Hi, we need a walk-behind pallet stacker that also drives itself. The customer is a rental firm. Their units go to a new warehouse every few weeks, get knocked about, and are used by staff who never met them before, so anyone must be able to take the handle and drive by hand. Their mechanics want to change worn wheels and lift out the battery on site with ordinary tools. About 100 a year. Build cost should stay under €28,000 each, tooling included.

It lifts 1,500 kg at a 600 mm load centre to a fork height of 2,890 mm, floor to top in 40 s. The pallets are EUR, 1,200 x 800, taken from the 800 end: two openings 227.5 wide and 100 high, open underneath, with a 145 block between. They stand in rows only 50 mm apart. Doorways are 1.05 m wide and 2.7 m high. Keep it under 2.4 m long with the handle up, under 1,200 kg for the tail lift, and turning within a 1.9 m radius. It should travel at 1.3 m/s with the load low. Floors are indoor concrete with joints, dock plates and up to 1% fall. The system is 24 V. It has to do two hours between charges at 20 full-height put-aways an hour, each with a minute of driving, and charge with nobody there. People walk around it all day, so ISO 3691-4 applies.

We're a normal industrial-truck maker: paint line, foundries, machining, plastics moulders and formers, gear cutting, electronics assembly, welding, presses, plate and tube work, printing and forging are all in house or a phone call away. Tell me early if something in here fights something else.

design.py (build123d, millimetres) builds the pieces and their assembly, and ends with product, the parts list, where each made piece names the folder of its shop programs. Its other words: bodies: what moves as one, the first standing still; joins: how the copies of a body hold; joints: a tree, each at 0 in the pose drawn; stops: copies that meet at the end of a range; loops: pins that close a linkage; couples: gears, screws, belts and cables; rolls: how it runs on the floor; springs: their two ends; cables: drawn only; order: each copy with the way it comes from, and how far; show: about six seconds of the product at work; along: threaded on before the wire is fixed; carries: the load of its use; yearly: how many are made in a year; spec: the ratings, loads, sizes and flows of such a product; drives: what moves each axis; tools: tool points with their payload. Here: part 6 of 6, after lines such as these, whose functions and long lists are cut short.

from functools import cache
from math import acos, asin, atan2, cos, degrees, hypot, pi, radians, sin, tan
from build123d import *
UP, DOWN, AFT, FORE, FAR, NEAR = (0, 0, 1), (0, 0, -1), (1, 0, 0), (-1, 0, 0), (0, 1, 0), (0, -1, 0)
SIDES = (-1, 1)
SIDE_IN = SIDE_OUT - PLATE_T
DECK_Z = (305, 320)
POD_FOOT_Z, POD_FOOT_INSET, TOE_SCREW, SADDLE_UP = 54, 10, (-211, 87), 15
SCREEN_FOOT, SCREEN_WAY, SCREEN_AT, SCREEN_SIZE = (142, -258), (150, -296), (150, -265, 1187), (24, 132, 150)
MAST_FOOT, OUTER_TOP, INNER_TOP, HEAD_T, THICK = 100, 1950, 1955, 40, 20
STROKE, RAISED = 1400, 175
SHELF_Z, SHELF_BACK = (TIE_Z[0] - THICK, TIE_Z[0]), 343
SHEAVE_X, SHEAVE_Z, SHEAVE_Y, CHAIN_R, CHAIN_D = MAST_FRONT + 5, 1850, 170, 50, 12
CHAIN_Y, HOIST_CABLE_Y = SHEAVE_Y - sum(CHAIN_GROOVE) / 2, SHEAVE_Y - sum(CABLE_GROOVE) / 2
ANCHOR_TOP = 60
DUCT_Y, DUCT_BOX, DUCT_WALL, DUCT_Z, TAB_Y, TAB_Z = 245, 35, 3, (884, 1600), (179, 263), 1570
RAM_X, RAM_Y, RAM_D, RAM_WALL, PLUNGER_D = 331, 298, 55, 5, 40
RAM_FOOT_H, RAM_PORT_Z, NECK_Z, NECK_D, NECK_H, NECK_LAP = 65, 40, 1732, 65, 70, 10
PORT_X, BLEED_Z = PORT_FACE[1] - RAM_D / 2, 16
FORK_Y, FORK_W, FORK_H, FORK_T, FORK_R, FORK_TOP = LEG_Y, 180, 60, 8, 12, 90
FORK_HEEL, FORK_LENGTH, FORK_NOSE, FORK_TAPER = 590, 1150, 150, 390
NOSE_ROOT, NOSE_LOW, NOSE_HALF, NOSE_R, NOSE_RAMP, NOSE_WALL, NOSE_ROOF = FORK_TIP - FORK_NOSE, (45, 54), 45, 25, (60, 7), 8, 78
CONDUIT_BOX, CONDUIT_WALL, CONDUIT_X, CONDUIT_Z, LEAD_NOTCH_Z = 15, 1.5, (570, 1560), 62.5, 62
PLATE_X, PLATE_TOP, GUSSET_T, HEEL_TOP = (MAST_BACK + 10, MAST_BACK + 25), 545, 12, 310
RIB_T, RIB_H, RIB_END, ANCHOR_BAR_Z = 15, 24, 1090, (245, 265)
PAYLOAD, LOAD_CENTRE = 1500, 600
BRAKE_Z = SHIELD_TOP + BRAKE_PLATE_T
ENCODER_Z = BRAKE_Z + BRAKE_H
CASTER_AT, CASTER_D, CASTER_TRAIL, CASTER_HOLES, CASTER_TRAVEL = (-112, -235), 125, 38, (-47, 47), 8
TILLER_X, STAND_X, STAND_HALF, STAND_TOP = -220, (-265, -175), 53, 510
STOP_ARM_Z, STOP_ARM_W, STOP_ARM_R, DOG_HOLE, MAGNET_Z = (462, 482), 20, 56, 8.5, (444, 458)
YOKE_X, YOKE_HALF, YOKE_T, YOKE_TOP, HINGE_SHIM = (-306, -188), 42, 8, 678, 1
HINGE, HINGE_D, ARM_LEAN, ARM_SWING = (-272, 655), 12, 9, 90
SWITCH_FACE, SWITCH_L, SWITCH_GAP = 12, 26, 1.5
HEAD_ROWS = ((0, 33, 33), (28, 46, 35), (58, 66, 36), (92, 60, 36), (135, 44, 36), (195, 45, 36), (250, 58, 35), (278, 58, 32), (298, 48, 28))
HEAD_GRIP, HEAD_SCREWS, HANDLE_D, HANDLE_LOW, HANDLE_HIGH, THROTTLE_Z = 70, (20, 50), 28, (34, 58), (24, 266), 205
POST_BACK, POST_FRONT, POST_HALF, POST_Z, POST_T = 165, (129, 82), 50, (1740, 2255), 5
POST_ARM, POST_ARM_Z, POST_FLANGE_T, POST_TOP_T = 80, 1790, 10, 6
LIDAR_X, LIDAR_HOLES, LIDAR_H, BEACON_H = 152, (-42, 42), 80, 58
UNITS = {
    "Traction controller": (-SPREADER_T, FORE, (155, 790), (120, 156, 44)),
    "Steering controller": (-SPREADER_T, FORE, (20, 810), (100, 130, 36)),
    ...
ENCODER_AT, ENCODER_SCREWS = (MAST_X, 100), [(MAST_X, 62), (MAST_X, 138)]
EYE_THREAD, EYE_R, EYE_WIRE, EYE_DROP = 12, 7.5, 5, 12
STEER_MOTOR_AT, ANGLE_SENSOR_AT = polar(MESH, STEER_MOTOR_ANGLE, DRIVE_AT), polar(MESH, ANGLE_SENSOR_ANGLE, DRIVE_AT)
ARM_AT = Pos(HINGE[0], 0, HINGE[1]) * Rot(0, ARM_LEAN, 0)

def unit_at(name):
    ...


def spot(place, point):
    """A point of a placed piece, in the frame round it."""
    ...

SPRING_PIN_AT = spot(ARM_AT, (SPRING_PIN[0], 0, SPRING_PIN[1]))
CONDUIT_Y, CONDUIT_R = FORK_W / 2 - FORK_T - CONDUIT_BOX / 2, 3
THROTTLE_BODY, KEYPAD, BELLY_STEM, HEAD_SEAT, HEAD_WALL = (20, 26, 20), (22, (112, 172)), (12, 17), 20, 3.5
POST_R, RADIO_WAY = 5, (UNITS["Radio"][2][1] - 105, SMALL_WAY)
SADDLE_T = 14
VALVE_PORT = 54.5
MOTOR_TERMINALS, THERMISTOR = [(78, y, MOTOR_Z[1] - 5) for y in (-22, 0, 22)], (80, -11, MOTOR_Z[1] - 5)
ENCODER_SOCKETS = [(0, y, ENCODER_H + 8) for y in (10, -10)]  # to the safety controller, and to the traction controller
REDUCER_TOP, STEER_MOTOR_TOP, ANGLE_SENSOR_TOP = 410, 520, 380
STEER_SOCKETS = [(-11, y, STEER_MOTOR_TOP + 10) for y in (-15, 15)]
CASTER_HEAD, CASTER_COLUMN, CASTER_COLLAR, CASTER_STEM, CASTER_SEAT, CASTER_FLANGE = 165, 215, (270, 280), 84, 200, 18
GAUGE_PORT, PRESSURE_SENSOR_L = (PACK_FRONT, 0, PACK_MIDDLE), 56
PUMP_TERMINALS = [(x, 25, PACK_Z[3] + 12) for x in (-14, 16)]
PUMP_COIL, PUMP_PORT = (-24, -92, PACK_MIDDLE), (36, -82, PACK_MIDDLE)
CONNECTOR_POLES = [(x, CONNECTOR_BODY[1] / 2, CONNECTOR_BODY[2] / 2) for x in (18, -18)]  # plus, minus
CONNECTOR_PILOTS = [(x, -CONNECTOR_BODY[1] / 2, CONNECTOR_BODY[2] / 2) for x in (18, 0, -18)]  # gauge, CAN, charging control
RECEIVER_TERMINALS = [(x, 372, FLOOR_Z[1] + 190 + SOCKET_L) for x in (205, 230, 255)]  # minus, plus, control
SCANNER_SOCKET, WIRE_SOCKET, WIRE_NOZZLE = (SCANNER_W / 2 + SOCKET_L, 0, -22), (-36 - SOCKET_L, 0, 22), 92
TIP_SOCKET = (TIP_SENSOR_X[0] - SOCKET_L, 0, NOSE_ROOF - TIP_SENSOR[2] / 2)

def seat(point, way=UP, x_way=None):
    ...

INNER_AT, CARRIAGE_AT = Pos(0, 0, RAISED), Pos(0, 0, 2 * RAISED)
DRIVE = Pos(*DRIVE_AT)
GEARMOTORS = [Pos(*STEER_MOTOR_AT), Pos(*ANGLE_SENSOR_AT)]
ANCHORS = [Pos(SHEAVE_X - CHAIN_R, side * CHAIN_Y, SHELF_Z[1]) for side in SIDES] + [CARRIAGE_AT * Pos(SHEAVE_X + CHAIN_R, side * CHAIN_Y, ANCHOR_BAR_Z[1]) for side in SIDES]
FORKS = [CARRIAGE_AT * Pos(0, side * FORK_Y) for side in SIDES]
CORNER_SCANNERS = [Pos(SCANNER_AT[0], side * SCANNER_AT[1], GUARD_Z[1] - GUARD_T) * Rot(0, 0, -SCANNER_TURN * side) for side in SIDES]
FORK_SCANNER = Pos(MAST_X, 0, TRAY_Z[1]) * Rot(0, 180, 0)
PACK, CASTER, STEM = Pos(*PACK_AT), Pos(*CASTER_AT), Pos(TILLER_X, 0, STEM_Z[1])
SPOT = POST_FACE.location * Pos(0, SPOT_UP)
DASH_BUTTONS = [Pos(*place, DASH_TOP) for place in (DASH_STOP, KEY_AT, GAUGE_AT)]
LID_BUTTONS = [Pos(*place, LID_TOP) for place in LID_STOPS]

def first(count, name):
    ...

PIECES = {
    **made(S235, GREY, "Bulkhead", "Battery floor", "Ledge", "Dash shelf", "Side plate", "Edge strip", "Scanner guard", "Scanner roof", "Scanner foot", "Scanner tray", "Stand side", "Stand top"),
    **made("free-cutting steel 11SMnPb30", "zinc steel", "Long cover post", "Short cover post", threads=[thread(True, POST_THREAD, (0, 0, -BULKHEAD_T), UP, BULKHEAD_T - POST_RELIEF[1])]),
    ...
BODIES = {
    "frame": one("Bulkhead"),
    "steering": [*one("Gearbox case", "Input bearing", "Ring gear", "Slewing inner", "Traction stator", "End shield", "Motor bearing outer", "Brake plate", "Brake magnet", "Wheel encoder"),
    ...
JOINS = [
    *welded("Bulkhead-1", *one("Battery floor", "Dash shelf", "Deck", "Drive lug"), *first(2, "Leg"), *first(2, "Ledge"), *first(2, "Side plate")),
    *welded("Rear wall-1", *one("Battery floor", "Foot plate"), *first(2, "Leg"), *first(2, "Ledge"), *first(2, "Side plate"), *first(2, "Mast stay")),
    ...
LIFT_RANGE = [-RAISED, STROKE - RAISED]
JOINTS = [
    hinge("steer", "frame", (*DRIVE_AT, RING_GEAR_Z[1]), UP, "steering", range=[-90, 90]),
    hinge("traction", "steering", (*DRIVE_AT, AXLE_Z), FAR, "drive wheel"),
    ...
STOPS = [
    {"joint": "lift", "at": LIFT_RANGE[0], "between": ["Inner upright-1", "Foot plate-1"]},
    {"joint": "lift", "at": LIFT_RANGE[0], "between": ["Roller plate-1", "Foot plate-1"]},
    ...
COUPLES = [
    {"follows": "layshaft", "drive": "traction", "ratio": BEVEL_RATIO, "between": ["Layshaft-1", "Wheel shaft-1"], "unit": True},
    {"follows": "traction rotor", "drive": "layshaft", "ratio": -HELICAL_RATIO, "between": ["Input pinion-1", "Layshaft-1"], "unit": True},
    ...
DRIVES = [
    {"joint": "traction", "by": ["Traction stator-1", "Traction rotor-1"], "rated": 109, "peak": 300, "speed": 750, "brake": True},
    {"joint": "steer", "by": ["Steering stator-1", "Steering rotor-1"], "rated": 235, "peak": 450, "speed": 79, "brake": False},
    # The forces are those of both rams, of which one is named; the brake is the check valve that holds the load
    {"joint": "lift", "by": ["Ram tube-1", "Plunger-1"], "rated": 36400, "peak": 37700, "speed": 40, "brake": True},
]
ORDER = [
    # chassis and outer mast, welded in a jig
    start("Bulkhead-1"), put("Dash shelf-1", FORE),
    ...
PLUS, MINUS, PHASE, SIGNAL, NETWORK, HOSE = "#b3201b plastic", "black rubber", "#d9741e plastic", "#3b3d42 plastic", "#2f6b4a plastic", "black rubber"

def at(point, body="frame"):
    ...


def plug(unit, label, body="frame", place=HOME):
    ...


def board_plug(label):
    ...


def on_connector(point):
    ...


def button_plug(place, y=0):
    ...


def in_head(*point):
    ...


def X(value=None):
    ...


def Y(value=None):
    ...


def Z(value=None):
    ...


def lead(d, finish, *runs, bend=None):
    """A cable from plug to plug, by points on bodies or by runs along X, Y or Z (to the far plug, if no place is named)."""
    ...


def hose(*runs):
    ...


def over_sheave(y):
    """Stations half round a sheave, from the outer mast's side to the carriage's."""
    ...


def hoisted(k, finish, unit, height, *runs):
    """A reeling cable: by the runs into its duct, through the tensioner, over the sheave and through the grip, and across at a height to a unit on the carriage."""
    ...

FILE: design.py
def tip_lead(k):
    """Through the conduit, out by the notch, and up in the corner between plate and gusset."""
    side = SIDES[k]
    return lead(4, SIGNAL, at(spot(FORKS[k], TIP_SOCKET), "carriage"), X(NOSE_ROOT + 45), on_carriage(CONDUIT_X[1] + 15, side * (FORK_Y - CONDUIT_Y), CONDUIT_Z),
                X(CONDUIT_X[0] - 20), on_carriage(PLATE_X[1] + 18, side * (FORK_Y - CONDUIT_Y), LEAD_NOTCH_Z - 6),
                X(sum(PLATE_X) / 2 - 3), Y(side * 85), X(), Z(400 + 2 * RAISED), Y(), plug("Fork box", f"tip {k + 1}", "carriage", CARRIAGE_AT))


def to_corner(k):
    """The last runs to a corner scanner: along the side plate through its saddle, well clear of the steering, and up to the socket."""
    x, y, _ = spot(CORNER_SCANNERS[k] * Pos(70, 0), SCANNER_SOCKET)
    return X(-250), at((x, y, SADDLE_Z)), Z(), at(spot(CORNER_SCANNERS[k], SCANNER_SOCKET))


def chain(k, side):
    # A leaf chain LH0844 that breaks at 44 kN and carries 8; it is drawn as a round cable
    ends = [["frame", list(spot(ANCHORS[k], (0, 0, ANCHOR_TOP))), list(UP)], ["carriage", list(spot(ANCHORS[k + 2], (0, 0, ANCHOR_TOP))), list(DOWN)]]
    return {"d": CHAIN_D, "finish": "blackened steel", "through": [ends[0], *over_sheave(side * CHAIN_Y), ends[1]]}


def on_carriage(*point):
    return at(spot(CARRIAGE_AT, point), "carriage")


def draw_wire():
    """It ends in a loop through the eye under the anchor bar."""
    (x, y), top = ENCODER_AT, ANCHOR_BAR_Z[0] - EYE_DROP - EYE_R + EYE_WIRE / 2 + 0.6
    loop = [(0, top - 18), (4.2, top), (-4.2, top), (-1, top - 16)]
    return lead(1, "steel", at((x, y, MAST_FOOT + WIRE_NOZZLE)), *[on_carriage(x, y + aside, z) for aside, z in loop])


def tee_port(*point):
    return at(spot(unit_at("Hose tee"), point))


TEE_W, _, TEE_D = UNITS["Hose tee"][3]
SADDLE_Y, SADDLE_Z = SIDE_IN - SADDLE_T / 2, TOE_SCREW[1] + SADDLE_UP
# The ties that bundle the leads and hold them to the walls are not drawn
CABLES = [
    # lift chains, draw wire and hoses
    *[chain(k, side) for k, side in enumerate(SIDES)],
    draw_wire(),
    hose(at(spot(PACK, PUMP_PORT)), Y(-345), Z(), X(155), Y(), tee_port(0, 0, TEE_D + 12)),

    hose(tee_port(TEE_W / 2 + 12, 0, TEE_D / 2), Y(-95), at((RAM_X + PORT_X - VALVE_PORT, -200, MAST_FOOT + RAM_PORT_Z)),
         at((RAM_X + PORT_X - VALVE_PORT, -(RAM_Y - 26), MAST_FOOT + RAM_PORT_Z))),
    hose(tee_port(-(TEE_W / 2 + 12), 0, TEE_D / 2), Y(95), at((RAM_X + PORT_X - VALVE_PORT, 200, MAST_FOOT + RAM_PORT_Z)),
         at((RAM_X + PORT_X - VALVE_PORT, RAM_Y - 26, MAST_FOOT + RAM_PORT_Z))),
    # battery rail, 25 mm2
    lead(9, PLUS, on_connector(CONNECTOR_POLES[0]), Z(870), Y(), X(), plug("Fuse block", "plus")),
    lead(9, MINUS, on_connector(CONNECTOR_POLES[1]), Z(880), at((270, 305, 880)), plug("Fuse block", "minus")),
    lead(9, PLUS, plug("Fuse block", "plus out"), Z(480), Y(275), X(), Y(), plug("Main fuse", "in")),
    lead(9, PLUS, plug("Main fuse", "out"), Z(705), Y(265), Z(), X(-100), Y(), plug("Contactor", "in")),
    lead(9, PLUS, plug("Contactor", "traction"), X(-100), Z(875), Y(), Z(), plug("Traction controller", "plus")),
    lead(9, PLUS, plug("Contactor", "pump"), X(-90), Z(), Y(), plug("Pump controller", "plus")),
    lead(9, MINUS, plug("Fuse block", "minus out"), Z(625), X(55), Z(685), X(-15), Y(235), Z(), X(-100), Y(), plug("Traction controller", "minus")),
    lead(9, MINUS, plug("Traction controller", "minus out"), Z(580), Y(), plug("Pump controller", "minus")),
    lead(8, MINUS, plug("Traction controller", "steering"), X(-95), Z(895), Y(), Z(), plug("Steering controller", "supply")),  # two cores
    lead(7, PLUS, at(RECEIVER_TERMINALS[1]), Z(450), X(140), Y(), Z(), plug("Fuse block", "charge plus")),  # charging
    lead(7, MINUS, at(RECEIVER_TERMINALS[0]), Z(435), X(115), Y(), Z(), plug("Fuse block", "charge minus")),  # charging
    # motors, brake and valve, with slack for the steering
    lead(9, PHASE, at(spot(DRIVE, MOTOR_TERMINALS[0]), "steering"), Z(565), at((-112, 135, 690)), Z(), plug("Traction controller", "W")),
    lead(9, PHASE, at(spot(DRIVE, MOTOR_TERMINALS[1]), "steering"), Z(565), at((-112, 155, 690)), Z(), plug("Traction controller", "V")),
    lead(9, PHASE, at(spot(DRIVE, MOTOR_TERMINALS[2]), "steering"), Z(565), at((-112, 175, 690)), Z(), plug("Traction controller", "U")),
    lead(6, SIGNAL, at(spot(DRIVE, (0, 68, BRAKE_Z + 36)), "steering"), Z(560), at(spot(DRIVE, (0, 28, 600)), "steering"), at((-112, 195, 690)), Z(), plug("Traction controller", "brake")),  # brake
    lead(4, SIGNAL, at(spot(DRIVE, THERMISTOR), "steering"), Z(565), at((-112, 145, 690)), Z(875), Y(195), X(), Y(), plug("Traction controller", "thermistor")),
    lead(5, SIGNAL, at(spot(DRIVE * Pos(0, 0, ENCODER_Z), ENCODER_SOCKETS[1]), "steering"), at((-134, 140, 825)), Y(180), X(-75), Y(), Z(880), X(), plug("Traction controller", "encoder")),
    lead(9, PLUS, plug("Pump controller", "motor plus"), X(-105), Y(-40), X(-20), Z(800), Y(), X(), at(spot(PACK, PUMP_TERMINALS[0]))),
    lead(9, MINUS, plug("Pump controller", "motor minus"), X(-105), Z(730), X(-45), Y(-65), X(-110), Z(790), X(), Y(), at(spot(PACK, PUMP_TERMINALS[1]))),
    lead(5, SIGNAL, plug("Pump controller", "valve"), X(-80), Z(595), X(-130), Y(-260), Z(), X(), at(spot(PACK, PUMP_COIL))),  # lowering valve
    lead(4, SIGNAL, plug("Pump controller", "pressure"), Z(585), Y(-85), X(-195), Y(), Z(), at(spot(PACK * seat(GAUGE_PORT, FORE), (0, 0, PRESSURE_SENSOR_L)))),  # pressure sensor
    lead(8, PHASE, plug("Steering controller", "motor"), X(-110), Z(585), Y(-25), X(-170), Y(), X(), at(spot(GEARMOTORS[0], STEER_SOCKETS[1]))),  # three cores
    lead(5, SIGNAL, plug("Steering controller", "encoder"), X(-110), Z(635), Y(-35), X(), Y(), at(spot(GEARMOTORS[0], STEER_SOCKETS[0]))),
    # control rail and buses
    lead(6, SIGNAL, plug("Fuse block", "aux"), Z(655), X(85), Y(275), X(), Y(), plug("Converter", "in")),
    lead(5, SIGNAL, plug("Converter", "safety"), Z(655), X(80), Y(375), X(20), Z(715), Y(), X(), plug("Safety controller", "supply")),
    lead(5, SIGNAL, plug("Converter", "board"), Z(), X(80), Y(), board_plug("supply")),
    lead(6, SIGNAL, plug("Converter", "computer"), Z(435), Y(265), Z(475), X(-15), Y(-325), X(), Y(-375), Z(513), Y(), plug("Computer", "supply")),
    lead(5, SIGNAL, plug("Converter", "switch"), Z(470), X(-50), Z(520), Y(250), Z(485), X(-15), Y(-300), X(70), Y(-265), Z(), Y(), plug("Ethernet switch", "supply")),
    lead(4, SIGNAL, plug("Converter", "key"), Z(500), X(70), Z(690), X(-80), Y(125), Z(925), Y(), X(), button_plug(DASH_BUTTONS[1], -5)),
    lead(5, NETWORK, plug("Computer", "network"), Z(495), X(20), Z(530), X(65), Z(460), X(), plug("Ethernet switch", "computer")),
    lead(5, NETWORK, plug("Ethernet switch", "safety"), Z(180), Y(270), X(105), Z(215), X(140), Y(380), Z(855), X(95), Y(), Z(), plug("Safety controller", "network")),
    lead(5, SIGNAL, plug("Computer", "bus"), Z(515), Y(-255), Z(475), Y(-310), X(-15), Z(375), Y(290), Z(460), X(25), Y(250), X(65), Y(), Z(), board_plug("bus")),
    lead(5, SIGNAL, plug("Traction controller", "bus"), X(-85), Z(880), Y(), Z(), plug("Steering controller", "bus")),
    lead(5, SIGNAL, plug("Steering controller", "bus out"), X(-95), Y(-40), Z(), Y(), plug("Pump controller", "bus")),
    lead(5, SIGNAL, plug("Computer", "screen"), Z(880), X(), Z(925), at((*SCREEN_WAY, 955)), at((*SCREEN_WAY, SCREEN_AT[2] - SCREEN_SIZE[2] / 2))),  # touch screen
    lead(4, SIGNAL, on_connector(CONNECTOR_PILOTS[0]), Z(440), X(75), Z(695), Y(285), X(-15), Y(245), Z(925), X(-65), Y(), X(), button_plug(DASH_BUTTONS[2])),  # gauge
    lead(4, SIGNAL, on_connector(CONNECTOR_PILOTS[1]), Z(), Y(), board_plug("battery")),
    lead(4, SIGNAL, on_connector(CONNECTOR_PILOTS[2]), Z(445), X(), Y(), at(RECEIVER_TERMINALS[2])),  # charging control
    lead(5, SIGNAL, board_plug("horn"), X(50), Z(400), Y(255), Z(465), Y(295), X(), Z(605), Y(-95), Z(780), Y(), plug("Horn", "in")),
    # stop circuit
    lead(5, SIGNAL, plug("Safety controller", "contactor"), X(105), Y(355), Z(695), X(-95), Z(), Y(), plug("Contactor", "coil")),
    lead(5, SIGNAL, plug("Safety controller", "drives"), X(95), Z(780), Y(375), Z(665), X(30), Y(335), Z(700), X(-110), Z(), Y(), plug("Traction controller", "safety")),
    lead(5, SIGNAL, plug("Safety controller", "steering"), X(115), Y(355), Z(685), X(), Z(650), Y(75), Z(885), Y(), plug("Steering controller", "safety")),
    lead(5, SIGNAL, plug("Safety controller", "pump"), Z(710), Y(240), Z(670), Y(275), X(-15), Z(635), Y(75), X(-75), Y(), Z(595), X(), plug("Pump controller", "safety")),
    lead(4, SIGNAL, plug("Safety controller", "feedback"), X(125), Z(675), X(-10), Y(), X(-60), Z(845), X(), plug("Contactor", "feedback")),
    lead(4, SIGNAL, plug("Safety controller", "stop 3"), Z(900), Y(365), X(), Y(), button_plug(LID_BUTTONS[1])),
    lead(4, SIGNAL, plug("Safety controller", "stop 2"), Z(865), Y(245), Z(835), X(310), Y(-255), X(), Y(), button_plug(LID_BUTTONS[0])),
    lead(4, SIGNAL, plug("Safety controller", "stop 1"), Z(860), X(30), Y(240), Z(675), Y(270), X(), Y(225), Z(900), Y(), button_plug(DASH_BUTTONS[0])),
    lead(4, SIGNAL, plug("Safety controller", "key"), Z(860), X(90), Y(285), Z(670), X(-35), Y(245), X(-5), Z(940), Y(), X(), button_plug(DASH_BUTTONS[1], 5)),
    lead(6, NETWORK, plug("Safety controller", "scanner 1"), X(100), Z(695), X(-15), Z(495), Y(-325), X(55), Z(155), X(-10), Z(SADDLE_Z), Y(-SADDLE_Y), *to_corner(0)),
    lead(6, NETWORK, plug("Safety controller", "scanner 2"), X(100), Z(725), X(140), Y(245), Z(210), X(95), Y(290), Z(165), Y(335), X(-15), Y(SADDLE_Y), Z(SADDLE_Z), *to_corner(1)),
    lead(6, NETWORK, plug("Safety controller", "scanner 3"), X(125), Y(285), Z(110), Y(), X(235), Z(), at(spot(FORK_SCANNER, SCANNER_SOCKET))),
    lead(5, SIGNAL, plug("Safety controller", "wheel"), Z(700), Y(345), X(), Z(740), Y(), at(spot(DRIVE * Pos(0, 0, ENCODER_Z), ENCODER_SOCKETS[0]), "steering")),
    lead(5, SIGNAL, plug("Safety controller", "angle"), Z(715), X(20), Y(240), Z(455), Y(), X(), at((*ANGLE_SENSOR_AT, ANGLE_SENSOR_TOP + 10))),
    lead(4, SIGNAL, plug("Safety controller", "limit"), Z(895), X(255), Y(241), Z(850), X(), Z(DUCT_Z[1] + 15), Y(), at((320, 72, SHELF_Z[0] - 48))),  # limit switch
    lead(4, SIGNAL, plug("Safety controller", "mast"), Z(710), Y(315), X(105), Z(680), Y(285), Z(150), Y(55), X(), Y(), plug("Mast switch", "out")),
    lead(5, SIGNAL, plug("Safety controller", "height"), X(95), Z(715), X(60), Y(320), X(115), Y(285), Z(150), Y(65), X(310), Z(185), Y(), Z(), at(spot(Pos(*ENCODER_AT, MAST_FOOT), WIRE_SOCKET))),  # height encoder
    # tiller
    lead(6, SIGNAL, plug("Traction controller", "tiller"), X(-110), Y(50), Z(410), Y(2.6), X(TILLER_X), at((TILLER_X, 2.6, 640), "tiller foot"), at((-253, 12, 655),
         "tiller foot"), at(spot(ARM_AT, (17.5, 12, 60)), "tiller"), at(spot(ARM_AT, (17.5, 12, 175)), "tiller"), at(spot(ARM_AT, (20, 12, 290)), "tiller"),
         in_head(10, 12, 0), in_head(10, 12, THROTTLE_Z - THROTTLE_BODY[2])),
    lead(4, SIGNAL, plug("Steering controller", "tiller"), X(-100), Y(50), Z(370), Y(-3.6), X(TILLER_X), Z(), at((TILLER_X, YOKE_T - YOKE_HALF + SWITCH_FACE, HINGE[1]), "tiller foot")),  # position switch
    lead(4, SIGNAL, plug("Steering controller", "angle"), X(-100), Y(-80), Z(425), Y(), X(), at((TILLER_X, -35, MAGNET_Z[0] - 4))),  # angle sensor
    lead(4, SIGNAL, in_head(33, 0, sum(KEYPAD[1]) / 2), in_head(10, 7, sum(KEYPAD[1]) / 2), in_head(10, 7, THROTTLE_Z - THROTTLE_BODY[2])),  # keypad, on the harness's plug
    lead(4, SIGNAL, in_head(0, 0, HEAD_ROWS[-1][0] - 30), in_head(0, 0, THROTTLE_Z + THROTTLE_BODY[2])),  # belly button
    # sensor post and carriage
    lead(6, NETWORK, plug("Ethernet switch", "lidar"), X(75), Z(848), X(115), Y(-251), X(322), Z(1798), at((291, -205, 1798)), Y(-8), X(142), Z(2120),
         at((LIDAR_X - 14, 0, 2200)), at((LIDAR_X - 14, 0, POST_Z[1] + POST_TOP_T))),  # lidar and beacon
    lead(6, NETWORK, plug("Ethernet switch", "radio"), X(75), Z(861), Y(-251), X(314), Z(1788), at((291, -205, 1788)), Y(), X(142), Z(RADIO_WAY[0]), X(), plug("Radio", "in")),
    lead(5, SIGNAL, board_plug("lamp"), X(130), Z(860), Y(250), X(311), Z(1790), at((291, 205, 1790)), Y(8), X(142), Z(2103), at(SPOT.position)),  # spot lamp
    hoisted(0, NETWORK, "Pallet camera", 390, plug("Ethernet switch", "camera"), X(75), Z(850), Y(-242)),
    hoisted(1, SIGNAL, "Fork box", 375, plug("Safety controller", "forks"), X(240), Y(320), Z(846), Y(250)),
    *[tip_lead(k) for k in (0, 1)],
    lead(4, SIGNAL, plug("Entry sensor", "out", "carriage", CARRIAGE_AT), Y(78), Z(390 + 2 * RAISED), Y(), plug("Fork box", "entry", "carriage", CARRIAGE_AT)),
]

LOAD_POINT = spot(CARRIAGE_AT, (FORK_HEEL + LOAD_CENTRE, 0, FORK_TOP))
product = {
    "name": "Autonomous pallet stacker",
    "yearly": 100,
    "pieces": PIECES,
    "bodies": BODIES,
    "joins": JOINS,
    "joints": JOINTS,
    "stops": STOPS,
    "loops": [{"between": ["gas tube", "tiller"], "at": list(SPRING_PIN_AT), "axis": list(FAR)}],
    "couples": COUPLES,
    "springs": [{"copy": "Caster spring-1", "from": ["caster slider", [*CASTER_AT, CASTER_SEAT]], "to": ["frame", [*CASTER_AT, DECK_Z[0]]]}],
    "drives": DRIVES,
    "rolls": {"along": list(AFT), "driven_by": "traction",
              "wheels": [["traction", "Drive tyre-1"], ["caster wheel", "Caster wheel-1"], *[[f"load wheel {k}", f"Load tyre-{k}"] for k in (1, 2, 3, 4)]]},
    "tools": [{"on": "Fork-1", "at": list(LOAD_POINT), "payload_kg": PAYLOAD}],
    "carries": [{"on": first(2, "Fork"), "newtons": round(PAYLOAD * 9.81)}],
    # Battery rail, 24 V, fused at 160 A: battery, plug, fuse block, main fuse, contactor, then on 25 mm2 leads the traction controller (80 A, 240 for seconds)
    #   and the pump controller (125 A, 200 at start), which never work together; from the traction controller's 50 A tap the steering
    #   controller on 2 x 6 mm2. The charging receiver feeds the battery with 60 A through the block's 80 A fuse and the same plug, as the battery's
    #   management allows over its control lead. The plug is pulled by hand through the hatch in the far panel, and then nothing is live.
    # Control rail, 24 V, 8 A: from the block's 15 A tap through the converter to the safety controller, the computer (which feeds the touch screen),
    #   the Ethernet switch and the interface board. One pole of the key switches the converter: at off, the rail is dead and the contactor open.
    #   Sensors draw on the unit that reads them.
    # Logic rail, 5 V, 0.1 A: on the interface board, from the control rail.
    # Traction controller: traction motor (U, V, W) with its encoder and thermistor, brake, tiller head (throttle, keypad, belly button),
    #   CAN to the other two controllers.
    # Steering controller: steering motor and its encoder, tiller angle sensor, tiller position sensor.
    # Pump controller: pump motor, lowering valve, pressure sensor. It stops lifting at 105% of the rated load, and reports the load,
    #   from which the computer allows for the forks' droop at a rack. Against slack chains it shuts the lowering valve when the forks have landed:
    #   the pressure then falls from 16 bar, that of the empty forks, to the inner mast's 6, and the height encoder stands still.
    # Safety controller: three stop buttons, the key's second pole, three scanners, fork box (two tip sensors, entry sensor), wheel, angle and
    #   height encoders, mast switch, limit switch, the contactor's mirror contact. Each of the three controllers has its own lead from it, with
    #   two-channel torque enable and the logic supply that precharges it before the contactor closes. A trip drops the contactor and all three
    #   enables, so the brake and the lowering valve shut; a contactor that has not opened bars the restart. It passes the computer's set points on by CAN.
    # Speed, watched by the wheel encoder, by hand or driverless: 1.5 m/s only while height encoder and mast switch both say that the forks are
    #   under 460 mm, else 0.3 m/s. Under 300 mm the carriage hides the fork scanner: it is muted, the tip sensors guard the way, and forks first
    #   the truck only creeps at 0.3 m/s, as ISO 3691-4 allows for picking up a load. The tip sensors also find the beam and check a rack slot.
    # Ethernet switch: computer, safety controller, and with their power the lidar with beacon, the radio and the pallet camera (26 W).
    # Interface board: horn, spot lamp; it joins the battery's CAN to the computer's. The battery's management drives the gauge. There is no fan.
    "cables": CABLES,
    "order": ORDER,
    "show": [
        {"move": {"lift": LIFT_RANGE[0]}, "seconds": 0.8},
        {"move": {"traction": 175}, "seconds": 1.2},
        {"move": {"lift": LIFT_RANGE[1]}, "seconds": 2.2},
        {"move": {"lift": 0}, "seconds": 1.5},
        {"move": {"traction": 0}, "seconds": 1.2},
        {"move": {"steer": 60, "tiller swivel": 60, "tiller pitch": 55}, "seconds": 1},
        {"move": {"steer": 0, "tiller swivel": 0, "tiller pitch": 0}, "seconds": 1},
    ],
    "spec": {"grams": 1070000, "size": [2110, 930, 2400], "volts": 24},
}
